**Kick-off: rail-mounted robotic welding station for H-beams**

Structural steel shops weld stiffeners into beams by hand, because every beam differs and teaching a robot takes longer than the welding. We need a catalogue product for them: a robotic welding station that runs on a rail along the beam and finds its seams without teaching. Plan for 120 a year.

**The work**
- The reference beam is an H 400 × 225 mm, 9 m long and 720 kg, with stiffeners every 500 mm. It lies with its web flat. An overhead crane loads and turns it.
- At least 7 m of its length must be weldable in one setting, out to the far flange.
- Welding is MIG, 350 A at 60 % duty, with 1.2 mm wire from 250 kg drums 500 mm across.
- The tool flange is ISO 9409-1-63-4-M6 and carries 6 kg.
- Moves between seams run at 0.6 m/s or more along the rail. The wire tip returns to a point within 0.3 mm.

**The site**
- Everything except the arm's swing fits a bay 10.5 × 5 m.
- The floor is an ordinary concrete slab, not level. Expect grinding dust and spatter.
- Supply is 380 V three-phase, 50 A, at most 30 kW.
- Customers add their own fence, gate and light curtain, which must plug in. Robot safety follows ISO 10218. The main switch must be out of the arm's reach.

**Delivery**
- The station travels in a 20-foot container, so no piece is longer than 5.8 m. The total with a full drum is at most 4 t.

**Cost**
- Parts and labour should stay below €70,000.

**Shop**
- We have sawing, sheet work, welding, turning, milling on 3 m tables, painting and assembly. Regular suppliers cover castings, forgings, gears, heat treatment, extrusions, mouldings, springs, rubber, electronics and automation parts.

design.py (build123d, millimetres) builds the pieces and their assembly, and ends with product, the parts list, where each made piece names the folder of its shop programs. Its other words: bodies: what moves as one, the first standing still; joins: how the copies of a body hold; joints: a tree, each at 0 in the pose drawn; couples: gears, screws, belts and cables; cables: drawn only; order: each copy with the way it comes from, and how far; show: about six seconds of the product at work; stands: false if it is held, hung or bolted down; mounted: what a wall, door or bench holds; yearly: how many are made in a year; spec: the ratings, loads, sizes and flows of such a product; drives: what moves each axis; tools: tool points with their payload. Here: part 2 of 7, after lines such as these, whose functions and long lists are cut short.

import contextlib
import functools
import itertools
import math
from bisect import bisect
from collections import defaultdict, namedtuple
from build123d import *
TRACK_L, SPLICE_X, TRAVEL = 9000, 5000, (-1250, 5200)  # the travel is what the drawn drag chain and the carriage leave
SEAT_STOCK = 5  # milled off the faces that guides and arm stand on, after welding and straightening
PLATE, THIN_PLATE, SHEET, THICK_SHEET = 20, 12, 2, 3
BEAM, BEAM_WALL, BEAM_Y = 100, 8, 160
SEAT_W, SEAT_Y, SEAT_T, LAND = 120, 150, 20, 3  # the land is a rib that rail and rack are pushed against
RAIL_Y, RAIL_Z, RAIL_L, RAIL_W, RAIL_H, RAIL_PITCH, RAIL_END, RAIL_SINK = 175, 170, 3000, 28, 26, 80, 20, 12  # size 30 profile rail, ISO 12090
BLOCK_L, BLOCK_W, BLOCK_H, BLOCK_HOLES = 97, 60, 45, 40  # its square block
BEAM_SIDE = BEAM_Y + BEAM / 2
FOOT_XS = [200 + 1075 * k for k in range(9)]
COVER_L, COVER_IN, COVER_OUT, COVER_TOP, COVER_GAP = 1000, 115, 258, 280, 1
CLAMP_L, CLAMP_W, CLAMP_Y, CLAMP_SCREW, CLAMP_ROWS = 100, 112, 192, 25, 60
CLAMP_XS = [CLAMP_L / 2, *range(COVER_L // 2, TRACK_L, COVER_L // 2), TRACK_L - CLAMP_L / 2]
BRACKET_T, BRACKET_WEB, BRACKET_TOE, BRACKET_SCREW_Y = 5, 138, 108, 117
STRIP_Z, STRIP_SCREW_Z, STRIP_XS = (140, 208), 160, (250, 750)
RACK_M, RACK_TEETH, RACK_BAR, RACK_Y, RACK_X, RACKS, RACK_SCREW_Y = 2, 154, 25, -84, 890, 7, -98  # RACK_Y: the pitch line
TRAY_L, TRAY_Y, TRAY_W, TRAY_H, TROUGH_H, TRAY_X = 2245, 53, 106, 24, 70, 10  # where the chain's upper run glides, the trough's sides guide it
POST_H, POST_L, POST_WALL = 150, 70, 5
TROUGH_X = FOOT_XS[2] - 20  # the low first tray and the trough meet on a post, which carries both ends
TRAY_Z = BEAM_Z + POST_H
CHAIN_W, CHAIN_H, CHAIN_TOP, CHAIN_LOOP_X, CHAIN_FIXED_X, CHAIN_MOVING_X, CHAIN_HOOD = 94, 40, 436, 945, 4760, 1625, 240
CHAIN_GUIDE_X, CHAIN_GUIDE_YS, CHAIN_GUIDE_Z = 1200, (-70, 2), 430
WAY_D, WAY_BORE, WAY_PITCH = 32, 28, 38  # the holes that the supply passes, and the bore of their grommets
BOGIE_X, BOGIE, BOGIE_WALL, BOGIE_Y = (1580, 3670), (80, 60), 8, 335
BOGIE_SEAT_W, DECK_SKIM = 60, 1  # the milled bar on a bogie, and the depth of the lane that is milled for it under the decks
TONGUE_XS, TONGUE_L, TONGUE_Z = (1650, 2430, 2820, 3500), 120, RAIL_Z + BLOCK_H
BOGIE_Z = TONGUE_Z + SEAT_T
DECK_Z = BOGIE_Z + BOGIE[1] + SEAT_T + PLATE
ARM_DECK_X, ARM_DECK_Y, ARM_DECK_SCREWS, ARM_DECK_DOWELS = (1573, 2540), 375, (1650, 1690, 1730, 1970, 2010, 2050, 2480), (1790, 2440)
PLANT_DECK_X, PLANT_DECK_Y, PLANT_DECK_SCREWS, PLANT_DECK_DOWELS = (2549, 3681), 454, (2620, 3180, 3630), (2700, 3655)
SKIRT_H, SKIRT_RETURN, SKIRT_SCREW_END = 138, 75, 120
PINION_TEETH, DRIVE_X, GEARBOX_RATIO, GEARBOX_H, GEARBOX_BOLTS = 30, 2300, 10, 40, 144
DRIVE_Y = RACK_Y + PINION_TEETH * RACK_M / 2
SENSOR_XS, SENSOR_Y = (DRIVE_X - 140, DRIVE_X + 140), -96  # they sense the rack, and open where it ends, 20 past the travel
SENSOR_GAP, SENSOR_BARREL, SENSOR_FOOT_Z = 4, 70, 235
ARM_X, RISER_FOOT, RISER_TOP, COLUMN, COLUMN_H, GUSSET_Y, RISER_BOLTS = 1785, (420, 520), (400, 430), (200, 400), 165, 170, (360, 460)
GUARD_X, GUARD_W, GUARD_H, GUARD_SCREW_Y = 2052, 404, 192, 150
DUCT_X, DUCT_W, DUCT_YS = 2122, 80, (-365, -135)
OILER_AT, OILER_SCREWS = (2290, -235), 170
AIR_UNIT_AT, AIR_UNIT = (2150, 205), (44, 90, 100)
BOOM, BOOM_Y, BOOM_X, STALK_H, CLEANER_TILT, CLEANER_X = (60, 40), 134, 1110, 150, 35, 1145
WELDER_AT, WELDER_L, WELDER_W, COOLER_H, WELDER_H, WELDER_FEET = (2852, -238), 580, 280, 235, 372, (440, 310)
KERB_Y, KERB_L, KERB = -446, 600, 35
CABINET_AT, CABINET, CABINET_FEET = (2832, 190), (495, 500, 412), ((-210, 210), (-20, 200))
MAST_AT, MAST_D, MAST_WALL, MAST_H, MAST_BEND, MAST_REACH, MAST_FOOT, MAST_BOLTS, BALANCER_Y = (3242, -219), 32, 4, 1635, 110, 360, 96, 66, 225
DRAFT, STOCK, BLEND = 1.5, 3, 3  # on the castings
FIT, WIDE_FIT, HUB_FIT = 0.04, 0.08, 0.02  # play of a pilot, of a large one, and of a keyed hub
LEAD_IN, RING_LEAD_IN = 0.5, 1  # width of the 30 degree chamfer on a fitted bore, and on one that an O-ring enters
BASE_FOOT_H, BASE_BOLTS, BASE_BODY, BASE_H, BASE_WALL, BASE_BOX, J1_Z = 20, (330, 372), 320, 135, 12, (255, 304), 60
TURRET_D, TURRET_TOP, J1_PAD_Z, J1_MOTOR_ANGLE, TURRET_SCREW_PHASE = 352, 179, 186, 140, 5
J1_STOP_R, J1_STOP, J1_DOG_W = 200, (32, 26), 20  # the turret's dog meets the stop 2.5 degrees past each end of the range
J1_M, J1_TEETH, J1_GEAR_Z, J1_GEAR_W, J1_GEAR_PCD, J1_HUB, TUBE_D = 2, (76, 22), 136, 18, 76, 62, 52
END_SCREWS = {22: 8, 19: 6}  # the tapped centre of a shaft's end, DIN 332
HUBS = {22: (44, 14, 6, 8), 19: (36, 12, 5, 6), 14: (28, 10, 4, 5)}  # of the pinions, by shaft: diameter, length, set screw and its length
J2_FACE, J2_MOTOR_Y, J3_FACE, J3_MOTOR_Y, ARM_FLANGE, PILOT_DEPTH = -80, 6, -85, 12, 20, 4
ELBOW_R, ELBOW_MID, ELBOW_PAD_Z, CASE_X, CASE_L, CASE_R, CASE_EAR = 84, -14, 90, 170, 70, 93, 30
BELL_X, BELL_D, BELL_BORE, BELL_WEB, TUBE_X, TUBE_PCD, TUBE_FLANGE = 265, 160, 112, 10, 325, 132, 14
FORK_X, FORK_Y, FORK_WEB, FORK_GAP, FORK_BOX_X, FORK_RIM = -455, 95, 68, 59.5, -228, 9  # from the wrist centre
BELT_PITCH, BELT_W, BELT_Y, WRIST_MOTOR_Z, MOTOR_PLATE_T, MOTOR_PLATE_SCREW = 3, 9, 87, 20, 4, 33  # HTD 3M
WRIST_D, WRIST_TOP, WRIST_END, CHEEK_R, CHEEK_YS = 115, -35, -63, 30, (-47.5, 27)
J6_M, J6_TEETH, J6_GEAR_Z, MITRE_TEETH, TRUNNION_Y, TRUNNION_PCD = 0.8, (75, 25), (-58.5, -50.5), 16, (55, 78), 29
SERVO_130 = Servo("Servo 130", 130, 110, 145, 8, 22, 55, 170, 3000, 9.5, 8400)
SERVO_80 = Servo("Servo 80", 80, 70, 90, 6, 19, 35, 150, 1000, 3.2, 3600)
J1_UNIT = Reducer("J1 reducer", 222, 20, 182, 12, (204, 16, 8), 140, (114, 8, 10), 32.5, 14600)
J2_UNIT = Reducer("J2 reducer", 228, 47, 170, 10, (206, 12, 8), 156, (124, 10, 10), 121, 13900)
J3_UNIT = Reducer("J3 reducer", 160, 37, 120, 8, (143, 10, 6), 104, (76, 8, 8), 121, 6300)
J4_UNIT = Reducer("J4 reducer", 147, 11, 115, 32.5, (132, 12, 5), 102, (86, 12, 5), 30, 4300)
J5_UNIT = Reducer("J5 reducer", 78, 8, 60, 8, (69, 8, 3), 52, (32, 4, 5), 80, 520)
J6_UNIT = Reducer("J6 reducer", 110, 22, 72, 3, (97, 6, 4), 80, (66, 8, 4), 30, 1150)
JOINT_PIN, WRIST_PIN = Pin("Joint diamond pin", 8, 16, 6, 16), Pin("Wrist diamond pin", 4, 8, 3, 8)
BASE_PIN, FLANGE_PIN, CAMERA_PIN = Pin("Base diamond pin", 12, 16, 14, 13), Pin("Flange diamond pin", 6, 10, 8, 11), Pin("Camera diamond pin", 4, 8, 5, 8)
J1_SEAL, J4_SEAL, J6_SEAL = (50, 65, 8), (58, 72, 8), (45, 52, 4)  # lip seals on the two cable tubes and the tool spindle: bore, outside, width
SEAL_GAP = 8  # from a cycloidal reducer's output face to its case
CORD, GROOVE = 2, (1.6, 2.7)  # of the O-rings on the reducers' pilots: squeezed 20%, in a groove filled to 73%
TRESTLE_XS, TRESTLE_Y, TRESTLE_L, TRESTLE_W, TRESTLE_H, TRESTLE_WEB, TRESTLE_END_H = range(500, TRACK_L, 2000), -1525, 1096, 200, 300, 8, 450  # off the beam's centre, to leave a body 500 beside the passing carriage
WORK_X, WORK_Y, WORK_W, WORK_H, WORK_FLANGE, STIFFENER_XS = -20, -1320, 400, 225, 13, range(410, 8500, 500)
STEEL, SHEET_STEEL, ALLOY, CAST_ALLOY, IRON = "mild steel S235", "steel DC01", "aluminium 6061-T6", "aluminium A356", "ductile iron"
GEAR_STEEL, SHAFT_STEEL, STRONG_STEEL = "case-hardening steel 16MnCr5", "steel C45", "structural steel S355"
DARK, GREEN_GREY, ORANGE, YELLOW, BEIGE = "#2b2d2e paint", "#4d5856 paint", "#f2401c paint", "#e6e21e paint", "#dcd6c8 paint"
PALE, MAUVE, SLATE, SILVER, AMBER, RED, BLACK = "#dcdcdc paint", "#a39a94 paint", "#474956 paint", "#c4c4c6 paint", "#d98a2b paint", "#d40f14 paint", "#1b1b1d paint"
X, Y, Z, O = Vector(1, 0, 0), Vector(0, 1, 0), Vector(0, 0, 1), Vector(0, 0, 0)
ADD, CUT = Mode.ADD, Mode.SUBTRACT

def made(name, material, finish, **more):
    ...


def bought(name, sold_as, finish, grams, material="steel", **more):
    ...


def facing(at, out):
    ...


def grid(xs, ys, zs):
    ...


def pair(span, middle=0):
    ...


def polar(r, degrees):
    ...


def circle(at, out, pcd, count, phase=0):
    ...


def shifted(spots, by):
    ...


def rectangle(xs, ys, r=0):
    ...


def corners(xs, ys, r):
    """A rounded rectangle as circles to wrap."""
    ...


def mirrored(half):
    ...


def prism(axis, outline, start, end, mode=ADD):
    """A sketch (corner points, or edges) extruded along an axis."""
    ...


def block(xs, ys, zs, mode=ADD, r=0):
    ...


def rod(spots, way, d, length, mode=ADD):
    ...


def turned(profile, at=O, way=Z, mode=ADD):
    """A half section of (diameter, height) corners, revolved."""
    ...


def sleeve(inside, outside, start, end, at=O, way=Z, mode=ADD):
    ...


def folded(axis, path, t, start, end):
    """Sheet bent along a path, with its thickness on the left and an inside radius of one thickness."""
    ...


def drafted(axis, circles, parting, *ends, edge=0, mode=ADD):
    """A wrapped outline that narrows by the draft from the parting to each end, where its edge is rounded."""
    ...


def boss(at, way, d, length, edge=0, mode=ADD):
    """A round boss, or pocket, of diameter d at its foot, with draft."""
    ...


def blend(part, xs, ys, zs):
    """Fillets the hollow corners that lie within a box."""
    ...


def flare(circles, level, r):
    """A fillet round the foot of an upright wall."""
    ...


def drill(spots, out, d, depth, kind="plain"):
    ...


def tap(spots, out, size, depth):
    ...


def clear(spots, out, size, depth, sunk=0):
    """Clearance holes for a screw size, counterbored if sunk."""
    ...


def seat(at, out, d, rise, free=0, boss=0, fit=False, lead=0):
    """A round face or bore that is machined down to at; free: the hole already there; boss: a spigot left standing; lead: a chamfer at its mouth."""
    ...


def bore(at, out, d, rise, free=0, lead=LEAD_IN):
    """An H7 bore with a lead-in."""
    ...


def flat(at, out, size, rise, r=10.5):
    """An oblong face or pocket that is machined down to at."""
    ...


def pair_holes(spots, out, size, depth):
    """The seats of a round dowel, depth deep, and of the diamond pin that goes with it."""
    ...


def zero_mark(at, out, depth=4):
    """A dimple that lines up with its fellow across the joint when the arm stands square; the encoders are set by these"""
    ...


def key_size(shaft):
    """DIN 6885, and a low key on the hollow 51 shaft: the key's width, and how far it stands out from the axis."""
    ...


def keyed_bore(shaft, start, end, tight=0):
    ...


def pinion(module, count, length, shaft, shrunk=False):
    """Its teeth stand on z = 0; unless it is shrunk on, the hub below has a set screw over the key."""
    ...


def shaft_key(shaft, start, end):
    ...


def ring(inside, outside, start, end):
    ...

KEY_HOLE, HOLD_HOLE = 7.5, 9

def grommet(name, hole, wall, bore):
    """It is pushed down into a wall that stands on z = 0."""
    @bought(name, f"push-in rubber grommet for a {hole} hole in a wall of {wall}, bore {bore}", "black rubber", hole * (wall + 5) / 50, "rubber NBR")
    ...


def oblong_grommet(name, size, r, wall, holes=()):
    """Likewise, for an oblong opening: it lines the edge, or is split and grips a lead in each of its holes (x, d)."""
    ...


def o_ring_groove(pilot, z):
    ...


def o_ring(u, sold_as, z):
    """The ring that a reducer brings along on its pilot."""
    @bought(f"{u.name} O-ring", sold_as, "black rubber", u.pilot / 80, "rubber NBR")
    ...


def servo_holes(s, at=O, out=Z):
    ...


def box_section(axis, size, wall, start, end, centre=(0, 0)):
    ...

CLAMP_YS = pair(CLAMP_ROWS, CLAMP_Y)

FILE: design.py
@made("Cover bracket", STEEL, ORANGE)
def make_cover_bracket():
    with BuildPart() as p:
        foot, top, xs = RAIL_Z + LAND, COVER_TOP - SHEET, pair(2 * CLAMP_SCREW)
        folded(X, [(BRACKET_TOE, foot), (BRACKET_WEB, foot), (BRACKET_WEB, top - BRACKET_T), (COVER_OUT - 10, top - BRACKET_T)], BRACKET_T, *pair(CLAMP_L - 10))
        clear(grid(xs, BRACKET_SCREW_Y, foot + BRACKET_T), Z, 6, BRACKET_T)
        tap(grid(xs, CLAMP_YS, top), Z, 5, BRACKET_T)
    return p.part


def guide_cover(*end_holes):
    with BuildPart() as p:
        folded(X, [(COVER_OUT, BOGIE_Z + 5), (COVER_OUT, COVER_TOP), (COVER_IN, COVER_TOP), (COVER_IN, COVER_TOP - 58)], SHEET, *pair(COVER_L - COVER_GAP))
        clear(grid([*pair(2 * CLAMP_SCREW), *pair(COVER_L - 2 * CLAMP_SCREW), *end_holes], CLAMP_YS, COVER_TOP), Z, 5, SHEET)
    return p.part


@made("Guide cover", SHEET_STEEL, ORANGE)
def make_guide_cover():
    return guide_cover()


@made("Left end cover", SHEET_STEEL, ORANGE)
def make_left_end_cover():
    return guide_cover(CLAMP_XS[0] + CLAMP_SCREW - COVER_L / 2)


@made("Right end cover", SHEET_STEEL, ORANGE)
def make_right_end_cover():
    return guide_cover(COVER_L / 2 - CLAMP_XS[0] - CLAMP_SCREW)


@made("Cover clamp", SHEET_STEEL, ORANGE)
def make_cover_clamp():
    with BuildPart() as p:
        block(pair(CLAMP_L - 2), pair(CLAMP_W), (0, SHEET), r=3)
        clear(grid(pair(2 * CLAMP_SCREW), pair(CLAMP_ROWS), SHEET), Z, 5, SHEET)
    return p.part


@made("Half clamp", SHEET_STEEL, ORANGE)
def make_half_clamp():
    """One on each side of a joint, so that a cover comes off by itself."""
    with BuildPart() as p:
        block(pair(CLAMP_L / 2 - 2), pair(CLAMP_W), (0, SHEET), r=3)
        clear(grid(0, pair(CLAMP_ROWS), SHEET), Z, 5, SHEET)
    return p.part


@made("Guard strip", SHEET_STEEL, "#b32a12 paint")
def make_guard_strip():
    with BuildPart() as p:
        block(pair(COVER_L - COVER_GAP), (BEAM_SIDE, BEAM_SIDE + SHEET), STRIP_Z)
        clear(grid([x - COVER_L / 2 for x in STRIP_XS], BEAM_SIDE + SHEET, STRIP_SCREW_Z), Y, 5, SHEET)
    return p.part


@made("Tray post", STEEL, DARK)
def make_tray_post():
    with BuildPart() as p:
        box_section(Y, (BEAM, POST_H), POST_WALL, 0, POST_L, (0, POST_H / 2))
        tap(grid(0, TRAY_Y, POST_H), Z, 5, POST_WALL)
    return p.part


def tray_middle(k):
    return (TRAY_XS[k] + TRAY_XS[k + 1]) / 2


def tray_screw_xs(k):
    """The two posts that a tray is screwed to, from its middle; the last two trays lie turned round."""
    way = 1 if k < 2 else -1
    return sorted(way * (x - tray_middle(k)) for x in FOOT_XS if TRAY_XS[k] < x < TRAY_XS[k + 1])


def chain_holes(x, y, z):
    """In the bracket of the chain's end at x; the key passes between the cables."""
    return grid(x + 30, pair(30, y), z)


FEED_WAY, FEED_AT = (56, 82), Vector(CHAIN_FIXED_X + 78, TRAY_Y, TRAY_Z)  # the supply comes up here, under the chain's hood
CHAIN_FLOOR, CHAIN_LUG = TRAY_Z + THICK_SHEET, 4
TRAY_XS = [TRAY_X, TROUGH_X] + [TRAY_X + k * TRAY_L for k in (2, 3, 4)]


def tray_channel(height, k):
    left, right = pair(TRAY_W)
    folded(X, [(left, height), (left, 0), (right, 0), (right, height)], THICK_SHEET, *pair(TRAY_XS[k + 1] - TRAY_XS[k] - COVER_GAP))
    clear(grid(tray_screw_xs(k), 0, THICK_SHEET), Z, 5, THICK_SHEET)


@made("Chain tray", SHEET_STEEL, DARK)
def make_chain_tray():
    with BuildPart() as p:
        tray_channel(TRAY_H, 0)
    return p.part


@made("Chain trough", SHEET_STEEL, DARK)
def make_chain_trough():
    """The second tray: on a long stroke the upper run comes down and glides on the lower one."""
    with BuildPart() as p:
        tray_channel(TROUGH_H, 1)
    return p.part


@made("Feed tray", SHEET_STEEL, "#666e6c paint")
def make_feed_tray():
    """The third tray: it holds the chain's fixed end."""
    on_floor = lambda q: Vector(tray_middle(2) - q.X, TRAY_Y - q.Y, THICK_SHEET)
    with BuildPart() as p:
        tray_channel(TROUGH_H, 2)
        clear([on_floor(q) for q in chain_holes(CHAIN_FIXED_X, TRAY_Y, 0)], Z, 6, THICK_SHEET)
        block(pair(FEED_WAY[0], on_floor(FEED_AT).X), pair(FEED_WAY[1]), (0, THICK_SHEET), CUT, r=10)
    return p.part


@made("Cable tray", SHEET_STEEL, "#666e6c paint")
def make_cable_tray():
    with BuildPart() as p:
        tray_channel(CHAIN_H + THICK_SHEET, 3)
    return p.part


def glide_strip(start, end):
    """It is stitch welded between a tray's sides, level with the top of the lower run; the key reaches the tray's screws through it."""
    with BuildPart() as p:
        block((start, end - COVER_GAP / 2), pair(TRAY_W - 2 * THICK_SHEET), (-THICK_SHEET, 0))
        drill(grid([x for x in FOOT_XS if start < x < end], 0, 0), Z, 12, THICK_SHEET)
    return p.part


@made("Glide strip", SHEET_STEEL, "#666e6c paint")
def make_glide_strip():
    return glide_strip(CHAIN_FIXED_X + CHAIN_HOOD + 2, TRAY_XS[3])


@made("Tray lid", SHEET_STEEL, "#666e6c paint")
def make_tray_lid():
    return glide_strip(TRAY_XS[3] + COVER_GAP / 2, TRAY_XS[4])


oblong_grommet("Tray grommet", FEED_WAY, 10, THICK_SHEET)
DRAG_CHAIN = "closed gliding drag chain 40 x 94, radius 96, with end hood and dividers, harnessed with single cores 5 x 10 mm2 and 3 x 35 mm2, network, stop circuit, gas and air"


def drag_chain(keep):
    def band(inset):
        low, high, r = CHAIN_FLOOR + inset, CHAIN_TOP - inset, (CHAIN_TOP - CHAIN_FLOOR) / 2 - inset
        t, nose = CHAIN_H - 2 * inset, CHAIN_LOOP_X - r
        return [(CHAIN_FIXED_X, low), (CHAIN_FIXED_X, low + t), (nose + t, low + t, r - t), (nose + t, high - t, r - t), (CHAIN_MOVING_X, high - t),
                (CHAIN_MOVING_X, high), (nose, high, r), (nose, low, r)]
    with BuildPart() as p:
        prism(Y, band(0), *pair(CHAIN_W))
        prism(Y, band(0), *pair(CHAIN_W - 16), CUT)  # the side links stand proud and glide
        prism(Y, band(4), *pair(CHAIN_W - 16))
        prism(Y, band(7), *pair(CHAIN_W - 16), CUT)
        ends = ((CHAIN_FIXED_X, CHAIN_FLOOR), (CHAIN_MOVING_X, CHAIN_TOP - CHAIN_H))
        for x, z in ends:  # end brackets
            block((x - 10, x + 50), pair(CHAIN_W), (z, z + CHAIN_LUG))
        split(bisect_by=Plane.XY.offset(CHAIN_FLOOR + CHAIN_H + 0.2 * (keep == Keep.TOP)), keep=keep)
        x, z = ends[keep == Keep.TOP]
        clear(chain_holes(x, 0, z + CHAIN_LUG), Z, 6, CHAIN_LUG)
    return p.part


@bought("Chain lower run", DRAG_CHAIN, "#3a3b3e plastic", 17000, "PA6-GF30")
def make_chain_lower_run():
    return drag_chain(Keep.BOTTOM)


@bought("Chain hood", DRAG_CHAIN, "#666e6c paint", 900)
def make_chain_hood():
    """It covers the fixed end and its cables, and carries the upper run on to the glide strip."""
    with BuildPart() as p:
        xs, top = (CHAIN_FIXED_X, CHAIN_FIXED_X + CHAIN_HOOD), CHAIN_FLOOR + CHAIN_H
        block(xs, pair(CHAIN_W), (CHAIN_FLOOR, top))
        block(xs, pair(CHAIN_W - 2 * THICK_SHEET), (CHAIN_FLOOR, top - THICK_SHEET), CUT)
        block((xs[0], xs[0] + 50), pair(CHAIN_W), (CHAIN_FLOOR, CHAIN_FLOOR + CHAIN_LUG), CUT)
        drill(chain_holes(CHAIN_FIXED_X, 0, top), Z, 12, THICK_SHEET)
    return p.part


@bought("Chain upper run", DRAG_CHAIN, "#3a3b3e plastic", 4000, "PA6-GF30")
def make_chain_upper_run():
    return drag_chain(Keep.TOP)


# ================================================================ trestles and workpiece
@made("Trestle flange", STEEL, "#f2f2f2 paint")
def make_trestle_flange():
    with BuildPart() as p:
        block(pair(TRESTLE_W), pair(TRESTLE_L), (0, THIN_PLATE))
    return p.part


@made("Trestle web", STEEL, PALE)
def make_trestle_web():
    with BuildPart() as p:
        block(pair(TRESTLE_WEB), pair(TRESTLE_L), (THIN_PLATE, TRESTLE_H - THIN_PLATE))
    return p.part


@made("Trestle end", STEEL, PALE)
def make_trestle_end():
    with BuildPart() as p:
        prism(Y, mirrored([(TRESTLE_W / 2 + 3, 0), (TRESTLE_W / 2 + 3, TRESTLE_END_H, 95)]), 0, THIN_PLATE)
    return p.part


@bought("Work clamp", "welding earth clamp 600 A, screw type", "brass", 620, "brass")
def make_work_clamp():
    """Its jaws grip a flange whose edge is z = 0, and whose outer face is y = 0"""
    with BuildPart() as p:
        prism(X, rectangle((-WORK_FLANGE - 14, 16), (-22, 34), 5), *pair(30))
        block(pair(30), (-WORK_FLANGE, 0), (0, 34), CUT)
        rod(Vector(0, 16, 20), Y, 12, 24)
        rod(Vector(-30, 36, 20), X, 7, 60)
        rod(Z * -22, -Z, 29, 26)  # the cables' socket
    return p.part


@bought("Workpiece", "the customer's H-beam 400 x 225 with tacked stiffeners", "#e2e2e2 paint", 720000, prop=True)
def make_workpiece():
    with BuildPart() as p:
        side, flange, web, cope = WORK_W / 2, WORK_FLANGE, pair(8, WORK_H / 2), 22
        prism(X, mirrored([(side - flange - cope, web[0]), (side - flange, web[0] - 8), (side - flange, 0), (side, 0), (side, WORK_H), (side - flange, WORK_H),
                           (side - flange, web[1] + 8), (side - flange - cope, web[1])]), 0, TRACK_L)
        with Locations(*grid(STIFFENER_XS, 0, web[1])):
            Box(10, WORK_W - 2 * flange, WORK_H - web[1], align=(Align.CENTER, Align.CENTER, Align.MIN))
    return p.part


# ================================================================ carriage
@made("Bogie tube", STEEL, YELLOW)
def make_bogie_tube():
    with BuildPart() as p:
        box_section(X, BOGIE, BOGIE_WALL, *BOGIE_X)
    return p.part


@made("Bogie seat", STEEL, YELLOW)
def make_bogie_seat():
    """The decks lie on it. It is milled after welding, and the bogie is then laid on this face to mill its four tongues in one setting, parallel within 0.05."""
    with BuildPart() as p:
        block(BOGIE_X, pair(BOGIE_SEAT_W), (-SEAT_T, SEAT_STOCK))
        flat(Vector(sum(BOGIE_X) / 2, 0, DECK_SKIM), Z, (BOGIE_X[1] - BOGIE_X[0] + 30, BOGIE_SEAT_W + 24), SEAT_STOCK - DECK_SKIM)
        tap(grid(ARM_DECK_SCREWS + PLANT_DECK_SCREWS, 0, DECK_SKIM), Z, 10, 17)
        drill(grid(ARM_DECK_DOWELS + PLANT_DECK_DOWELS, 0, DECK_SKIM), Z, 8, 15, "matched")
    return p.part


@made("Tongue", STEEL, YELLOW)
def make_tongue():
    """It reaches from the bogie under the guide cover to a block."""
    with BuildPart() as p:
        near, far = RAIL_Y - BLOCK_W / 2 - 3, BOGIE_Y + BOGIE[0] / 2 - 8
        block(pair(TONGUE_L), (near, far), (-SEAT_STOCK, SEAT_T), r=5)
        flat(Y * (near + far) / 2, -Z, (TONGUE_L + 24, far - near + 24), SEAT_STOCK)
        clear(grid(pair(BLOCK_HOLES), pair(BLOCK_HOLES, RAIL_Y), SEAT_T), Z, 8, SEAT_T)
    return p.part


def skirt_xs(xs):
    return xs[0] + SKIRT_SCREW_END, sum(xs) / 2, xs[1] - SKIRT_SCREW_END


def deck(xs, half, screw_xs, dowel_xs):
    """A deck plate with its top on z = 0; the lanes for both bogies are milled in one setting."""
    block(xs, pair(2 * half), (-PLATE, 0), r=5)
    for y in pair(2 * BOGIE_Y):
        flat(Vector(sum(xs) / 2, y, DECK_SKIM - PLATE), -Z, (xs[1] - xs[0] + 30, BOGIE_SEAT_W + 6), DECK_SKIM)
    drill(grid(dowel_xs, pair(2 * BOGIE_Y), 0), Z, 8, PLATE, "matched")
    clear(grid(screw_xs, pair(2 * BOGIE_Y), 0), Z, 10, PLATE, sunk=DECK_SINK)
    for side in (-1, 1):
        tap(grid(skirt_xs(xs), side * half, -PLATE / 2), Y * side, 6, 14)


DECK_SINK, COLUMN_WALL = 10.5, 10
CHAIN_LANES = [TRAY_Y + y for y in (-25, 1, 26)]  # of the welding return, the mains and the small leads
WAY_YS, WAY_Z = [TRAY_Y - 30 + k * WAY_PITCH for k in range(3)], CHAIN_TOP - CHAIN_H / 2  # where they pass the riser
RISER_HOLES = grid(pair(RISER_BOLTS[0], ARM_X), pair(RISER_BOLTS[1]), 0)
GEARBOX_HOLES = grid(pair(GEARBOX_BOLTS), pair(GEARBOX_BOLTS), 0)
GUARD_HOLES = grid(GUARD_X - 28, (-GUARD_SCREW_Y, 0, GUARD_SCREW_Y), 0)
DUCT_HOLES = grid(pair(DUCT_W + 24, DUCT_X), sum(DUCT_YS) / 2, 0)
OILER_HOLES = grid(pair(OILER_SCREWS), 0, 0)
AIR_UNIT_HOLES = grid(pair(AIR_UNIT[0] + 24), 0, 0)
COOLER_HOLES = grid(pair(WELDER_FEET[0]), pair(WELDER_FEET[1]), 0)
KERB_HOLES = grid(pair(KERB_L - 60), KERB / 2 + 2, 0)
CABINET_HOLES = grid(*CABINET_FEET, 0)
MAST_HOLES = grid(pair(MAST_BOLTS), pair(MAST_BOLTS), 0)


@made("Arm deck", STEEL, BEIGE)
def make_arm_deck():
    with BuildPart() as p:
        deck(ARM_DECK_X, ARM_DECK_Y, ARM_DECK_SCREWS, ARM_DECK_DOWELS)
        rod(Vector(DRIVE_X, DRIVE_Y), -Z, 96, PLATE, CUT)  # the gearbox shifts in it to set the mesh
        tap(shifted(GEARBOX_HOLES, Vector(DRIVE_X, DRIVE_Y)), Z, 10, PLATE)
        tap(RISER_HOLES, Z, 16, PLATE)
        tap(GUARD_HOLES + DUCT_HOLES + shifted(OILER_HOLES, Vector(OILER_AT)) + shifted(AIR_UNIT_HOLES, Vector(AIR_UNIT_AT)), Z, 6, PLATE)
        drill(grid(SENSOR_XS, SENSOR_Y, 0), Z, 20, PLATE)  # for the sensors' plugs
        drill(grid(DRIVE_X + 110, DRIVE_Y, 0), Z, 12, PLATE)  # for the oil line
    return p.part


@made("Plant deck", STEEL, YELLOW)
def make_plant_deck():
    with BuildPart() as p:
        deck(PLANT_DECK_X, PLANT_DECK_Y, PLANT_DECK_SCREWS, PLANT_DECK_DOWELS)
        tap(shifted(COOLER_HOLES, Vector(WELDER_AT)) + shifted(KERB_HOLES, Vector(WELDER_AT[0], KERB_Y)), Z, 8, PLATE)
        tap(shifted(CABINET_HOLES, Vector(CABINET_AT)) + shifted(MAST_HOLES, Vector(MAST_AT)), Z, 8, PLATE)
    return p.part


def skirt_holes(xs):
    return grid([x - sum(xs) / 2 for x in skirt_xs(xs)], THICK_SHEET, -PLATE / 2)


@made("Arm skirt", SHEET_STEEL, YELLOW)
def make_arm_skirt():
    with BuildPart() as p:
        prism(Y, rectangle(pair(ARM_DECK_X[1] - ARM_DECK_X[0]), (-SKIRT_H, 0), 2), 0, THICK_SHEET)
        clear(skirt_holes(ARM_DECK_X), Y, 6, THICK_SHEET)
    return p.part


@made("Plant skirt", SHEET_STEEL, YELLOW)
def make_plant_skirt():
    with BuildPart() as p:
        left, right = pair(PLANT_DECK_X[1] - PLANT_DECK_X[0] + 2 * THICK_SHEET + 1)
        folded(Z, [(right, -SKIRT_RETURN), (right, THICK_SHEET), (left, THICK_SHEET), (left, -SKIRT_RETURN)], THICK_SHEET, -SKIRT_H, 0)
        clear(skirt_holes(PLANT_DECK_X), Y, 6, THICK_SHEET)
    return p.part


GEARBOX = f"low-backlash planetary gearbox 90, {GEARBOX_RATIO} to 1, 100 N m, 180 peak, with mounting flange and adapter for a 130 servo"
PINION_Z, PINION_L, COUPLING_Z, COUPLING_D = RAIL_Z + 1 - DECK_Z, 28, 20, 44  # from the deck's top


@bought("Track gearbox case", GEARBOX, "#3b3d42 paint", 4600)
def make_track_gearbox_case():
    with BuildPart() as p:
        s = SERVO_130
        block(pair(GEARBOX_BOLTS + 24), pair(GEARBOX_BOLTS + 24), (0, 12), r=12)
        block(pair(s.frame), pair(s.frame), (12, GEARBOX_H), r=12)
        turned([(0, 0), (90, 0), (90, -105), (70, -120), (0, -120)])
        turned([(0, GEARBOX_H), (s.pilot, GEARBOX_H), (s.pilot, GEARBOX_H - 4), (44.1, GEARBOX_H - 4), (44.1, -45), (70.1, -45), (70.1, -90), (30.1, -90), (30.1, -120), (0, -120)], mode=CUT)
        drill(shifted(GEARBOX_HOLES, Z * 12), Z, 12, 12)
        tap(servo_holes(s, Z * GEARBOX_H), Z, s.screw, 22)
        drill([Vector(s.frame / 2, 0, COUPLING_Z)], X, KEY_HOLE, s.frame / 2)  # the way to the hub's set screw
    return p.part


@bought("Track gearbox input", GEARBOX, "bright steel", 500)
def make_track_gearbox_input():
    with BuildPart() as p:
        shaft = SERVO_130.shaft
        rod(Z * -45, Z, COUPLING_D, 45 + GEARBOX_H - 6)
        keyed_bore(shaft, GEARBOX_H - SERVO_130.reach - 2, GEARBOX_H, -HUB_FIT)
        tap([Vector(COUPLING_D / 2, 0, COUPLING_Z)], X, HUBS[shaft][2], COUPLING_D / 2 - key_size(shaft)[1] - 0.3)
    return p.part


@bought("Track gearbox output", GEARBOX, "bright steel", 1500)
def make_track_gearbox_output():
    with BuildPart() as p:
        shoulder, end = PINION_Z + PINION_L + HUBS[22][1], PINION_Z + 1
        turned([(0, -45.1), (70, -45.1), (70, -89.9), (30, -89.9), (30, shoulder), (22, shoulder), (22, end + 1), (21, end), (0, end)])
        shaft_key(22, end + 1, shoulder - 1)
        tap([Z * end], -Z, END_SCREWS[22], 19)
    return p.part


@made("Track pinion", GEAR_STEEL, "bright steel")
def make_track_pinion():
    return pinion(RACK_M, PINION_TEETH, PINION_L, 22, shrunk=True)


END_WASHER_T = 4


@bought("End washer", f"shaft end washer 9 x 32 x {END_WASHER_T}, hardened", "blackened steel", 23)
def make_end_washer():
    return ring(9, 32, 0, END_WASHER_T)


TRAVEL_SWITCH, SENSOR_NUT_T = f"inductive safety switch M18 x 1, {SENSOR_BARREL} long, 8 mm, 24 V, two outputs, with two lock nuts and M12 plug", 4


@bought("Travel sensor", TRAVEL_SWITCH, "nickel", 70, "brass", threads=[{"male": True, "d": 18, "pitch": 1, "from": [0, 0, 0], "to": [0, 0, SENSOR_BARREL]}])
def make_travel_sensor():
    with BuildPart() as p:
        turned([(0, 0), (18, 0), (18, SENSOR_BARREL), (12, SENSOR_BARREL), (12, SENSOR_BARREL + 12), (0, SENSOR_BARREL + 12)])
    return p.part


@bought("Sensor nut", "lock nut M18 x 1, 24 across flats", "nickel", 8, "brass", threads=[{"male": False, "d": 18, "pitch": 1, "from": [0, 0, 0], "to": [0, 0, SENSOR_NUT_T]}])
def make_sensor_nut():
    with BuildPart() as p:
        prism(Z, [polar(24 / math.sqrt(3), 60 * k) for k in range(6)], 0, SENSOR_NUT_T)
        rod(O, Z, 18, SENSOR_NUT_T, CUT)
    return p.part


@made("Sensor bracket", STEEL, BEIGE)
def make_sensor_bracket():
    """It hangs under the deck; the sensor's nuts set the gap to the rack."""
    with BuildPart() as p:
        top = DECK_Z - PLATE - SENSOR_FOOT_Z - BRACKET_T
        folded(Y, [(-18, 0), (34, 0), (34, top), (64, top)], BRACKET_T, *pair(30))
        drill([Z * BRACKET_T], Z, 18.5, BRACKET_T)
    return p.part


OILER = "electric lubricator 24 V, 2 litres, with metering distributor"


@bought("Oiler tank", OILER, "#b9bbc2 plastic", 2400, "PA6")
def make_oiler_tank():
    with BuildPart() as p:
        block(pair(150), pair(130), (0, 100), r=8)
        block(pair(OILER_SCREWS + 20), pair(50), (0, 4), r=5)
        clear(shifted(OILER_HOLES, Z * 4), Z, 6, 4)
    return p.part


@bought("Oiler pump", OILER, "#55575c paint", 1300)
def make_oiler_pump():
    with BuildPart() as p:
        block(pair(154), pair(134), (100, 108), r=8)
        block((-66, 22), (-50, 45), (108, 180), r=10)
        rod(grid(48, (-35, 30), 108), Z, 36, 26)  # filler and gauge
    return p.part


@bought("Oiler lid", OILER, "white plastic", 60, "ABS")
def make_oiler_lid():
    with BuildPart() as p:
        block((-60, 16), (-36, 34), (180, 192), r=5)
    return p.part


AIR_PORTS = {"in": (Vector(0, -AIR_UNIT[1] / 2 - 10, 78), Y), "cleaner": (Vector(0, AIR_UNIT[1] / 2 + 10, 78), -Y),
             "camera": (Vector(0, -20, AIR_UNIT[2] + 10), -Z), "valve": (Vector(AIR_UNIT[0] / 2 + 10, 25, 78), -X)}  # each with the way in


@bought("Air unit", "compressed air unit 1 MPa: branch for 8 mm hose, then oil mist filter, regulator and 24 V 2 W valve for 6 mm hose", "#3b3d42 paint", 700, "aluminium")
def make_air_unit():
    with BuildPart() as p:
        block(pair(AIR_UNIT[0]), pair(AIR_UNIT[1]), (0, AIR_UNIT[2]), r=8)
        block(pair(AIR_UNIT[0] + 42), pair(24), (0, 4), r=4)
        rod(Vector(0, 20, AIR_UNIT[2]), Z, 28, 18)  # the regulator's knob
        for spot, way in AIR_PORTS.values():
            rod(spot, way, 14, 10)
        clear(shifted(AIR_UNIT_HOLES, Z * 4), Z, 6, 4)
    return p.part


@made("Cable duct", SHEET_STEEL, BEIGE)
def make_cable_duct():
    with BuildPart() as p:
        (left, right), h = pair(DUCT_W - 2 * SHEET, DUCT_X), 26
        folded(Y, [(left - 26, 0), (left + SHEET, 0), (left + SHEET, h), (right - SHEET, h), (right - SHEET, 0), (right + 26, 0)], SHEET, *DUCT_YS)
        clear(shifted(DUCT_HOLES, Z * SHEET), Z, 6, SHEET)
    return p.part


@made("Plug guard", SHEET_STEEL, MAUVE)
def make_plug_guard():
    with BuildPart() as p:
        folded(Y, [(GUARD_X - 45, 0), (GUARD_X, 0), (GUARD_X, GUARD_H), (GUARD_X - 62, GUARD_H)], THICK_SHEET, *pair(GUARD_W))
        clear(shifted(GUARD_HOLES, Z * THICK_SHEET), Z, 6, THICK_SHEET)
        drill(shifted(GUARD_HOLES, Z * (GUARD_H + THICK_SHEET)), Z, 12, THICK_SHEET)  # for the key
        prism(X, rectangle(pair(3 * WAY_PITCH, WAY_YS[1]), pair(36, WAY_Z - DECK_Z), 17), GUARD_X - THICK_SHEET, GUARD_X, CUT)  # cable way
    return p.part

# ---------------------------------------------------------------- riser, with the booms for chain and torch cleaner
BASE_HOLES = grid(pair(BASE_BOLTS[0]), pair(BASE_BOLTS[1]), 0)


@made("Riser foot", STEEL, DARK)
def make_riser_foot():
    with BuildPart() as p:
        block(pair(RISER_FOOT[0]), pair(RISER_FOOT[1]), (0, PLATE), r=30)
        clear(shifted(RISER_HOLES, Vector(-ARM_X, 0, PLATE)), Z, 16, PLATE)
    return p.part


@made("Riser column", STEEL, DARK)
def make_riser_column():
    with BuildPart() as p:
        box_section(Z, COLUMN, COLUMN_WALL, 0, COLUMN_H)
        for side in (-1, 1):
            drill(grid(side * COLUMN[0] / 2, WAY_YS, WAY_Z - DECK_Z - PLATE), X * side, WAY_D, COLUMN_WALL)  # cable ways
    return p.part


grommet("Riser grommet", WAY_D, COLUMN_WALL, WAY_BORE)


@made("Riser gusset", STEEL, DARK)
def make_riser_gusset():
    with BuildPart() as p:
        prism(Y, [(0, 0), (95, 0), (95, 15), (45, COLUMN_H), (0, COLUMN_H)], *pair(THIN_PLATE))
    return p.part


@made("Riser top", STEEL, DARK)
def make_riser_top():
    with BuildPart() as p:
        block(pair(RISER_TOP[0]), pair(RISER_TOP[1]), (-SEAT_T, SEAT_STOCK), r=8)
        flat(O, Z, [side + 24 for side in RISER_TOP], SEAT_STOCK)
        rod(O, -Z, 130, SEAT_T, CUT)
        tap(BASE_HOLES, Z, 16, SEAT_T)
        pair_holes(BASE_DOWELS[::-1], Z, BASE_PIN, SEAT_T)  # the base stands turned round on it
    return p.part


def chain_channel(ys, start):
    folded(X, [(ys[1], -30), (ys[1], 0), (ys[0], 0), (ys[0], -30)], CHAIN_LUG, start, ARM_X - COLUMN[0] / 2)


@made("Chain boom", STEEL, GREEN_GREY)
def make_chain_boom():
    """It pulls the chain's moving end, and is short so that the bend can come up to the deck."""
    with BuildPart() as p:
        chain_channel(pair(CHAIN_W), CHAIN_MOVING_X - 10)
        clear(chain_holes(CHAIN_MOVING_X, 0, 0), Z, 6, CHAIN_LUG)
    return p.part


@made("Chain guide", STEEL, GREEN_GREY)
def make_chain_guide():
    """It keeps the chain's upper run in line."""
    with BuildPart() as p:
        chain_channel(CHAIN_GUIDE_YS, CHAIN_GUIDE_X)
    return p.part


@made("Cleaner boom", STEEL, DARK)
def make_cleaner_boom():
    with BuildPart() as p:
        box_section(X, BOOM, 4, BOOM_X, ARM_X - COLUMN[0] / 2)
    return p.part


@made("Cleaner stalk", STEEL, BLACK)
def make_cleaner_stalk():
    with BuildPart() as p:
        box_section(Z, (50, 50), 4, 0, 2 * STALK_H)
        split(bisect_by=Plane(Pos(0, 0, STALK_H) * Rot(0, -CLEANER_TILT, 0)), keep=Keep.BOTTOM)
    return p.part


CLEANER_HOLES = grid(pair(50), pair(156), 0)
CLEANER = "torch cleaning station: clamp, air reamer, cutter and anti-spatter spray, 24 V, 0.6 MPa"


@made("Cleaner plate", STEEL, BLACK)
def make_cleaner_plate():
    with BuildPart() as p:
        block(pair(90), pair(180), (-8, 0), r=6)
        tap(CLEANER_HOLES, Z, 8, 8)
    return p.part


@bought("Cleaner column", CLEANER, "#d3d0d4 paint", 5200)
def make_cleaner_column():
    with BuildPart() as p:
        block(pair(74), pair(130), (0, 272), r=3)
        block(pair(74), pair(178), (0, 8), r=5)
        rod(Z * 272, -Z, 28, 40, CUT)  # the nozzle goes in here, over the reamer
        rod(Z * 232, Z, 13, 30)
        clear(shifted(CLEANER_HOLES, Z * 8), Z, 8, 8)
    return p.part


@bought("Cleaner cutter", CLEANER, "#a9aaa8 paint", 2100)
def make_cleaner_cutter():
    with BuildPart() as p:
        block((-70, -37), pair(70), (190, 262), r=3)
        block((-140, -70), pair(96), (160, 290), r=5)
        prism(Y, [(-122, 290), (-105, 268), (-88, 290)], *pair(96), CUT)  # the wire's vee
        rod(Vector(-105, 0, 160), -Z, 40, 22)
    return p.part


@bought("Cleaner tray", CLEANER, "#d3d0d4 paint", 350)
def make_cleaner_tray():
    """It catches wire ends and spatter."""
    with BuildPart() as p:
        prism(Y, [(-37, 0), (-37, 70), (-140, 12), (-140, 0)], *pair(110))
        block((-138, -39), pair(106), (2, 70), CUT)
    return p.part


@bought("Cleaner sprayer", CLEANER, "#4a4b4f paint", 900)
def make_cleaner_sprayer():
    with BuildPart() as p:
        block((37, 42), (15, 55), (70, 180))
        block((42, 78), (5, 65), (55, 195), r=10)
    return p.part


# ================================================================ arm: reducers
def case_holes(u, at=O, out=Z, phase=0):
    return circle(at, out, *u.case[:2], phase)


def output_holes(u, at=O, out=Z, phase=0):
    return circle(at, out, *u.output[:2], phase)


def case_pin(u, at=O, out=Z, phase=0):
    """The pin that clocks a flange, midway between two of its screws."""
    return circle(at, out, u.case[0], 1, phase + 180 / u.case[1])


def output_pin(u, at=O, out=Z, phase=0):
    return circle(at, out, u.output[0], 1, phase + 180 / u.output[1])


GEAR_WEB, GEAR_GRAMS = 8, 400  # of an input gear, which a screw draws on to the end of its motor's shaft


def cycloidal(u, s, motor_gap, finish):
    """A cycloidal reducer with its output face on z = 0 and its motor's flange motor_gap below."""
    sold_as = f"cycloidal reducer {u.od}, {u.ratio} to 1, with main bearings, lip seal, O-ring and input gear"
    seat_z, end, waist, gear = -SEAL_GAP - u.width, -SEAL_GAP - u.width - u.spigot, u.face - 14, s.shaft + 14

    @bought(f"{u.name} case", sold_as, finish, 0.44 * u.grams)
    def make_case():
        with BuildPart() as p:
            turned([(u.face + 14, -SEAL_GAP), (u.od - 6, -SEAL_GAP), (u.od, -SEAL_GAP - 3), (u.od, seat_z + 17), (u.od - 5, seat_z + 15), (u.od - 5, seat_z),
                    (u.pilot - WIDE_FIT, seat_z), (u.pilot - WIDE_FIT, end + 1), (u.pilot - 2, end), (u.face + 4, end), (u.face + 4, -16), (u.face + 14, -16)])
            clear(case_holes(u, Z * -SEAL_GAP), Z, u.case[2], u.width, sunk=u.case[2] + 1)
            o_ring_groove(u.pilot, seat_z - u.spigot / 2)
        return p.part

    @bought(f"{u.name} output", sold_as, "bright steel", 0.52 * u.grams - GEAR_GRAMS)
    def make_output():
        with BuildPart() as p:
            turned([(gear + 0.1, -12), (0, -12), (0, 0), (u.face - 2, 0), (u.face - FIT, -1), (u.face - FIT, -17), (waist, -17), (waist, end + 1), (gear + 0.1, end + 1)])
            tap(output_holes(u), Z, u.output[2], 20)
            drill(output_pin(u), Z, 8, 17, "reamed")
        return p.part

    @bought(f"{u.name} input", sold_as, "bright steel", GEAR_GRAMS)
    def make_input():
        with BuildPart() as p:
            rod(Z * (5 - motor_gap), Z, gear, motor_gap - 17.1)
            keyed_bore(s.shaft, -motor_gap, s.reach - motor_gap, -HUB_FIT)
            clear([Z * -12.1], Z, END_SCREWS[s.shaft], motor_gap - s.reach - 12.1, sunk=motor_gap - s.reach - 12.1 - GEAR_WEB)
        return p.part

    bought(f"{u.name} bearing", sold_as, "bright steel", 0.02 * u.grams, "bearing steel")(lambda: ring(waist + 0.1, u.face + 4, -10, 0))
    bought(f"{u.name} seal", sold_as, "black rubber", 30, "rubber NBR")(lambda: ring(u.face, u.face + 14, -16, -SEAL_GAP))
    o_ring(u, sold_as, seat_z - u.spigot / 2)


cycloidal(J2_UNIT, SERVO_130, J2_MOTOR_Y - J2_FACE, "#1e9a22 paint")
cycloidal(J3_UNIT, SERVO_80, J3_MOTOR_Y - J3_FACE, "#3b3d42 paint")

J1_SOLD = f"hollow cycloidal reducer {J1_UNIT.od}, {J1_UNIT.ratio} to 1 from its centre gear, bore 56, with main bearings, lip seal and O-rings"
J1_FACE_RING = 82  # mean diameter of the O-ring under the carrier: outside the tube's seal, inside the screws and the dowel
J1_FLANGE_Z, J1_CARRIER_H, J1_FLOOR = 56, 66, 18  # the case's flange and the carrier's top above its seat; the base's floor under the screws


@bought("J1 reducer case", J1_SOLD, "grey steel", 6200)
def make_j1_reducer_case():
    with BuildPart() as p:
        u, top = J1_UNIT, J1_FLANGE_Z
        turned([(u.face + 16, 8), (u.pilot, 8), (u.pilot, top - u.width), (u.od, top - u.width), (u.od, top), (u.pilot - WIDE_FIT, top),
                (u.pilot - WIDE_FIT, top + u.spigot - 1), (u.pilot - 2, top + u.spigot), (u.face + 16, top + u.spigot)])
        clear(case_holes(u, Z * top, Z, TURRET_SCREW_PHASE), Z, u.case[2], u.width)
        drill(case_pin(u, Z * top, Z, TURRET_SCREW_PHASE), Z, JOINT_PIN.shank, u.width, "reamed")
        o_ring_groove(u.pilot, top + u.spigot / 2)
    return p.part


@bought("J1 reducer carrier", J1_SOLD, "bright steel", 5700)
def make_j1_reducer_carrier():
    with BuildPart() as p:
        u, top = J1_UNIT, J1_CARRIER_H
        turned([(56, 0), (u.face - 2, 0), (u.face - FIT, 1), (u.face - FIT, top), (88.1, top), (88.1, 20.05), (98.1, 20.05), (98.1, 9.95), (56, 9.95)])
        tap(output_holes(u), -Z, u.output[2], 22)
        drill(output_pin(u), -Z, 8, 17, "reamed")
        sleeve(*pair(2 * GROOVE[1], J1_FACE_RING), 0, GROOVE[0], mode=CUT)
    return p.part


@bought("J1 carrier O-ring", J1_SOLD, "black rubber", 1, "rubber NBR")
def make_j1_carrier_o_ring():
    with BuildPart() as p:
        with Locations(Z * (GROOVE[0] - CORD / 2)):
            Torus(J1_FACE_RING / 2, CORD / 2)
    return p.part


@bought("J1 reducer input", J1_SOLD, "bright steel", 1700)
def make_j1_reducer_input():
    with BuildPart() as p:
        top = J1_GEAR_Z - J1_Z
        turned([(56, 10), (98, 10), (98, 20), (88, 20), (88, top), (J1_HUB - FIT, top), (J1_HUB - FIT, top + 5), (56, top + 5)])
        tap(circle(Z * top, Z, J1_GEAR_PCD, 6), Z, 5, 14)
    return p.part


bought("J1 reducer bearing", J1_SOLD, "bright steel", 480, "bearing steel")(lambda: ring(J1_UNIT.face + 0.1, J1_UNIT.face + 16, 0, 14))
bought("J1 reducer seal", J1_SOLD, "black rubber", 40, "rubber NBR")(lambda: ring(J1_UNIT.face, J1_UNIT.face + 16, 8, 16))
o_ring(J1_UNIT, J1_SOLD, J1_FLANGE_Z + J1_UNIT.spigot / 2)

J4_OUT, J4_IN, J4_IN_D, J4_IN_PCD, J4_BORE, J4_SHAFT = BELL_X - CASE_X - CASE_L, -39.5, 80, 70, 60, 68
J4_SOLD = f"strain wave reducer, large-bore unit {J4_UNIT.od}, {J4_UNIT.ratio} to 1, 54 N m, 100 peak, bore {J4_BORE}, sealed, with crossed roller bearing and O-ring"


@bought("J4 reducer housing", J4_SOLD, "grey steel", 3000)
def make_j4_reducer_housing():
    with BuildPart() as p:
        u = J4_UNIT
        turned([(J4_IN_D + 0.1, -u.spigot), (u.pilot - 2, -u.spigot), (u.pilot - FIT, 1 - u.spigot), (u.pilot - FIT, 0), (u.od, 0), (u.od, u.width),
                (u.pilot, u.width), (u.pilot, J4_OUT - 4), (u.face + 0.1, J4_OUT - 4), (u.face + 0.1, 5), (J4_IN_D + 0.1, 5)])
        clear(case_holes(u, Z * u.width), Z, u.case[2], u.width)
        o_ring_groove(u.pilot, -5)
    return p.part


o_ring(J4_UNIT, J4_SOLD, -5)


@bought("J4 reducer output", J4_SOLD, "bright steel", 900)
def make_j4_reducer_output():
    with BuildPart() as p:
        sleeve(J4_SHAFT + 0.1, J4_UNIT.face - FIT, 5.1, J4_OUT)
        tap(output_holes(J4_UNIT, Z * J4_OUT), Z, J4_UNIT.output[2], 12)
        drill(output_pin(J4_UNIT, Z * J4_OUT), Z, 4, 9, "reamed")
    return p.part


@bought("J4 reducer input", J4_SOLD, "bright steel", 400)
def make_j4_reducer_input():
    with BuildPart() as p:
        turned([(J4_BORE, J4_IN), (J4_IN_D - FIT, J4_IN), (J4_IN_D - FIT, 5), (J4_SHAFT, 5), (J4_SHAFT, J4_OUT - 1), (J4_BORE, J4_OUT - 1)])
        tap(circle(Z * J4_IN, -Z, J4_IN_PCD, 6), -Z, 4, 10)
    return p.part


J5_SOLD = f"strain wave reducer, flat unit 17, {J5_UNIT.ratio} to 1, 22 N m, 43 peak, sealed, with crossed roller bearing and input shaft"
J5_SEAT, J5_SPIGOT, J5_PHASE = WRIST_D / 2 - FORK_WEB, 16, -45  # its flange's seat, below the output face


@bought("J5 reducer housing", J5_SOLD, "grey steel", 300)
def make_j5_reducer_housing():
    with BuildPart() as p:
        u, back = J5_UNIT, J5_SEAT - J5_UNIT.width
        turned([(8.1, back), (u.od, back), (u.od, J5_SEAT), (u.pilot - FIT, J5_SEAT), (u.pilot - FIT, J5_SEAT + u.spigot), (u.face + 0.1, J5_SEAT + u.spigot),
                (u.face + 0.1, J5_SEAT), (42.1, J5_SEAT), (42.1, back + 3), (8.1, back + 3)])
        clear(case_holes(u, Z * back, -Z), -Z, u.case[2], u.width)
    return p.part


@bought("J5 reducer output", J5_SOLD, "bright steel", 160)
def make_j5_reducer_output():
    with BuildPart() as p:
        turned([(0, J5_SEAT + 0.1), (J5_UNIT.face, J5_SEAT + 0.1), (J5_UNIT.face, 0), (J5_SPIGOT - FIT, 0), (J5_SPIGOT - FIT, 3), (0, 3)])
        tap(output_holes(J5_UNIT, phase=J5_PHASE), Z, J5_UNIT.output[2], 8)
        drill(output_pin(J5_UNIT, phase=J5_PHASE), Z, 4, 9, "reamed")
    return p.part


@bought("J5 reducer input", J5_SOLD, "bright steel", 60)
def make_j5_reducer_input():
    with BuildPart() as p:
        back, end = J5_SEAT - J5_UNIT.width + 3.1, WRIST_D / 2 - BELT_Y - 6
        turned([(0, J5_SEAT), (42, J5_SEAT), (42, back), (8, back), (8, end), (0, end)])
        shaft_key(8, end + 1, end + 13)
    return p.part


J6_FACE, J6_SPIGOT, J6_SINK, J6_PHASE = WRIST_END - J6_UNIT.width - 3, 54, 7, 67.5  # it is drawn in the wrist's coordinates
J6_BORE, J6_SHAFT, J6_COLLAR = 46, 51, 55  # of its hollow input
J6_SOLD = f"strain wave reducer, flat large-bore unit {J6_UNIT.od}, {J6_UNIT.ratio} to 1, 15 N m, 27 peak, bore {J6_BORE}, sealed, with crossed roller bearing"


@bought("J6 reducer housing", J6_SOLD, "#5b5c60 paint", 680)
def make_j6_reducer_housing():
    with BuildPart() as p:
        u, top, end = J6_UNIT, WRIST_END + J6_UNIT.spigot, WRIST_END - J6_UNIT.width
        turned([(J6_COLLAR + 0.1, top), (u.pilot - 1, top), (u.pilot - FIT, top - 0.5), (u.pilot - FIT, WRIST_END), (u.od, WRIST_END), (u.od, end + 1.5), (u.od - 3, end),
                (u.face + 0.1, end), (u.face + 0.1, J6_FACE + 13.1), (J6_COLLAR + 0.1, J6_FACE + 13.1)])
        clear(case_holes(u, Z * end, -Z), -Z, u.case[2], u.width, sunk=J6_SINK)
    return p.part


@bought("J6 reducer output", J6_SOLD, "bright steel", 300)
def make_j6_reducer_output():
    with BuildPart() as p:
        u = J6_UNIT
        turned([(J6_SPIGOT + 1, J6_FACE), (u.face, J6_FACE), (u.face, J6_FACE + 13), (J6_SHAFT + 0.1, J6_FACE + 13), (J6_SHAFT + 0.1, J6_FACE + 3.5), (J6_SPIGOT, J6_FACE + 3.5), (J6_SPIGOT, J6_FACE + 0.5)])
        tap(output_holes(u, Z * J6_FACE, -Z, J6_PHASE), -Z, u.output[2], 11)
        drill(output_pin(u, Z * J6_FACE, -Z, J6_PHASE), -Z, 4, 9, "reamed")
    return p.part


@bought("J6 reducer input", J6_SOLD, "bright steel", 170)
def make_j6_reducer_input():
    with BuildPart() as p:
        (shoulder, top), end = J6_GEAR_Z, J6_FACE + 4
        turned([(J6_BORE, end), (J6_SHAFT, end), (J6_SHAFT, J6_FACE + 13.2), (J6_COLLAR, J6_FACE + 13.2), (J6_COLLAR, shoulder), (J6_SHAFT, shoulder), (J6_SHAFT, top),
                (J6_SHAFT - 1, top + 0.5), (J6_BORE, top + 0.5)])
        shaft_key(J6_SHAFT, shoulder, top - 1)
    return p.part


# ================================================================ arm: base and turret
SLOPE = math.tan(math.radians(DRAFT))
BASE_DOWELS, BASE_JACKS = grid(0, pair(BASE_BOLTS[1] + 14), 0), grid(pair(220), pair(BASE_BOLTS[1] + 14), BASE_FOOT_H + 2)  # screws in these lift it off its dowels
SOCKET_PANEL = facing((-BASE_BOX[0] - SLOPE * (BASE_H - 78), 0, 78), (-1, 0, SLOPE))  # the box's drafted back
BOX_FLOOR, BOX_FLOOR_LAP = 10, 10  # it shuts the plug box where that overhangs the riser, and laps onto the riser's top
PANEL_HOLES, BASE_CELL_X, BASE_STUD_AT = grid(pair(268), pair(76), 0), 36, (26, -25, 0)
Port = namedtuple("Port", "fitting at thread height")
PORTS = {"power": Port("Harness socket", Vector(-88, 0), 50, 60), "encoders": Port("Encoder socket", Vector(-30, 0), 32, 42),
         "camera": Port("Service socket", Vector(16, 0), 20, 30), "sensor": Port("Service socket", Vector(56, 0), 20, 30),
         "gas": Port("Gas coupling", Vector(98, 17), 20, 30), "air": Port("Air coupling", Vector(98, -17), 20, 30)}  # on the socket plate
J1_STOP_AT, J1_MARK = Vector(-J1_STOP_R, 0, BASE_H), Vector(polar(1, 65))


def octagon(grow):
    flats, r = BASE_BODY / 2 - 30, 30 + grow
    return [(*Vector(flats, side * 62).rotate(Axis.Z, 90 * k), r)[:2] + (r,) for k in range(4) for side in (-1, 1)]


def base_box(grow):
    return [(x, y, r + grow) for x, y, r in corners((-BASE_BOX[0], -100), pair(BASE_BOX[1]), 18)]


@functools.cache
def base_casting():
    with BuildPart() as p:
        lean = SLOPE * (BASE_H + STOCK)
        drafted(Z, corners(pair(RISER_TOP[0]), pair(RISER_TOP[1]), 25), -STOCK, BASE_FOOT_H + 2, edge=3)
        drafted(Z, octagon(lean), -STOCK, BASE_H)
        drafted(Z, base_box(lean), -STOCK, BASE_H - 2, edge=6)
        flare(octagon(lean - SLOPE * (BASE_FOOT_H + 10)), BASE_FOOT_H + 1.8, 7)
        drafted(Z, octagon(-BASE_WALL), BASE_H, J1_Z - 4, edge=6, mode=CUT)
        boss(Z * (J1_Z - 5), Z, J1_UNIT.face + 26, 9 + STOCK)
        blend(p.part, pair(170), pair(170), pair(2, J1_Z - 4))
        boss(J1_STOP_AT - Z * 3, Z, J1_STOP[0] + 8, 3 + STOCK)
    return p.part


@functools.cache
def base_room():
    """The hollow under the deck and over the plug box's floor, and the box's window."""
    with BuildPart() as p:
        drafted(Z, octagon(2 - BASE_WALL), -STOCK, J1_Z - 20, edge=6)
        half = BASE_BOX[1] / 2 - BASE_WALL
        drafted(Z, corners((BASE_WALL - 2 - BASE_BOX[0], -BASE_BODY / 2 - 4), pair(2 * half), 10), -STOCK, BASE_H - 2 - BASE_WALL, edge=6)
        drafted(Z, corners((-200, -120), pair(110), 10), -STOCK, J1_Z - 22, edge=6)
        lip = BOX_FLOOR_LAP - RISER_TOP[0] / 2
        block((-BASE_BOX[0], lip), pair(BASE_BOX[1]), (-STOCK, BOX_FLOOR), CUT)
        fillet([e for e in p.edges(Select.LAST) if e.center().Z > 0], BLEND)
        prism(X, rectangle(pair(240), (44, 112), 10), -BASE_BOX[0] - 10, -BASE_BOX[0] + 20)
    return p.part


@made("Base", IRON, "#262728 paint")
def make_base():
    with BuildPart() as p:
        add(base_casting())
        add(base_room(), mode=CUT)
        flat(X * (RISER_TOP[0] / 2 - BASE_BOX[0]) / 2, -Z, (BASE_BOX[0] + RISER_TOP[0] / 2 + 22, RISER_TOP[1] + 12), STOCK)
        seat(Z * (J1_Z + PILOT_DEPTH), Z, J1_UNIT.face + 32, STOCK)
        bore(Z * J1_Z, Z, J1_UNIT.face, PILOT_DEPTH)
        bore(Z * (J1_Z - J1_SEAL[2]), Z, J1_SEAL[1], J1_SEAL[2], lead=RING_LEAD_IN)
        seat(Z * (J1_Z - 21), Z, 60, 21 - J1_SEAL[2], fit=True)
        clear(output_holes(J1_UNIT, Z * J1_Z), Z, J1_UNIT.output[2], J1_FLOOR + 2)
        for spot in output_holes(J1_UNIT, Z * (J1_Z - J1_FLOOR)):
            seat(spot, -Z, 20, 2)
        drill(output_pin(J1_UNIT, Z * J1_Z), Z, JOINT_PIN.shank, J1_FLOOR + 2, "reamed")
        seat(J1_STOP_AT, Z, J1_STOP[0] + 10, STOCK)
        tap([J1_STOP_AT], Z, 16, BASE_WALL + 2)
        zero_mark(J1_MARK * TURRET_D / 2 + Z * (BASE_H - 8), J1_MARK, 6)
        clear(shifted(BASE_HOLES, Z * BASE_FOOT_H), Z, 16, BASE_FOOT_H)
        for spot in BASE_HOLES:
            seat(spot + Z * BASE_FOOT_H, Z, 30, 2)
        drill(shifted(BASE_DOWELS, Z * (BASE_FOOT_H + 2)), Z, 12, BASE_FOOT_H + 2, "reamed")
        tap(BASE_JACKS, Z, 8, BASE_FOOT_H + 2)
        tap([SOCKET_PANEL.from_local_coords(q) for q in PANEL_HOLES], SOCKET_PANEL.z_dir, 5, 14)
    return p.part


STOP_ROLLER = f"stop sleeve {J1_STOP[0]} x {J1_STOP[1]} for an M16 screw, polyurethane on a steel bush"
bought("Stop bush", STOP_ROLLER, "zinc steel", 35)(lambda: ring(16.5, 23, 0, J1_STOP[1]))
bought("Stop sleeve", STOP_ROLLER, "black rubber", 12, "TPU")(lambda: ring(23, J1_STOP[0], 0.5, J1_STOP[1] - 0.5))


@made("Socket plate", SHEET_STEEL, "#3b3d42 paint")
def make_socket_plate():
    with BuildPart() as p:
        block(pair(282), pair(92), (0, THICK_SHEET), r=6)
        clear(shifted(PANEL_HOLES, Z * THICK_SHEET), Z, 5, THICK_SHEET)
        for port in PORTS.values():
            drill([port.at + Z * THICK_SHEET], Z, port.thread + 0.4, THICK_SHEET)
    return p.part


def panel_fitting(name, sold_as, d, bore, height, finish, grams, material, sheet, grip=0):
    """A fitting that a nut holds in a panel, whose face is z = 0; grip: the cable's diameter, where that is less than the bore."""
    mouth = [(grip + 10, height), (grip, height), (grip, 0.8 * height), (bore, 0.7 * height)] if grip else [(d - 2, height), (bore, height)]
    thread = lambda male, top, end: [{"male": male, "d": d, "pitch": 1.5, "from": [0, 0, top], "to": [0, 0, end]}]

    @bought(name, sold_as, finish, grams, material, threads=thread(True, 0, -12))
    def make_body():
        with BuildPart() as p:
            turned([(bore, -12), (d, -12), (d, 0), (d + 8, 0), (d + 8, 5), (d + 1, 5), (d + 1, 0.4 * height), (d + 6, 0.4 * height), (d + 6, 0.75 * height), *mouth])
        return p.part

    @bought(f"{name} nut", sold_as, finish, grams / 10, material, threads=thread(False, -sheet, -sheet - 5))
    def make_nut():
        with BuildPart() as p:
            prism(Z, [polar((d + 6) / math.sqrt(3), 30 + 60 * k) for k in range(6)], -sheet - 5, -sheet)
            rod(O, -Z, d, 12, CUT)
        return p.part


def base_fitting(port, sold_as, bore, finish, grams, grip=0):
    name, _, thread, height = PORTS[port]
    panel_fitting(name, sold_as, thread, bore, height, finish, grams, "brass", THICK_SHEET, grip)


# Six motors' phases, earths and brakes are 36 poles, 6.2 apart in an insert of 42; their encoders and the battery are 26 poles of 5 V at most, in a socket of their own
base_fitting("power", "keyed circular power socket M50 with its plug and cord grip, 36 poles, 500 V, 13 A, earth first", 42, "nickel", 380, 21)
base_fitting("encoders", "keyed screened signal socket M32 with its plug and cord grip, 26 poles, 50 V", 21, "nickel", 160, 14)
base_fitting("camera", "keyed circular socket M20 with its plug, 12 poles, 8 A", 9, "nickel", 50)
base_fitting("gas", "bulkhead quick coupling M20 for 8 mm gas hose", 8, "brass", 60)
base_fitting("air", "bulkhead push-in coupling M20 for 6 mm air hose", 6, "nickel", 50)


BATTERY = "primary lithium battery 3.6 V, 2.6 Ah, for absolute encoders, with fuse and blocking diode, in a self-adhesive clip holder"
CELL, CELL_AT = (14.5, 50.5), Vector(0, 24.5, -11)


@bought("Battery holder", BATTERY, "black plastic", 12, "ABS")
def make_battery_holder():
    with BuildPart() as p:
        block(pair(60), pair(17, CELL_AT.Y), (CELL_AT.Z - 3, 0), r=2)
        rod(CELL_AT - X * CELL[1] / 2, X, *CELL, CUT)
    return p.part
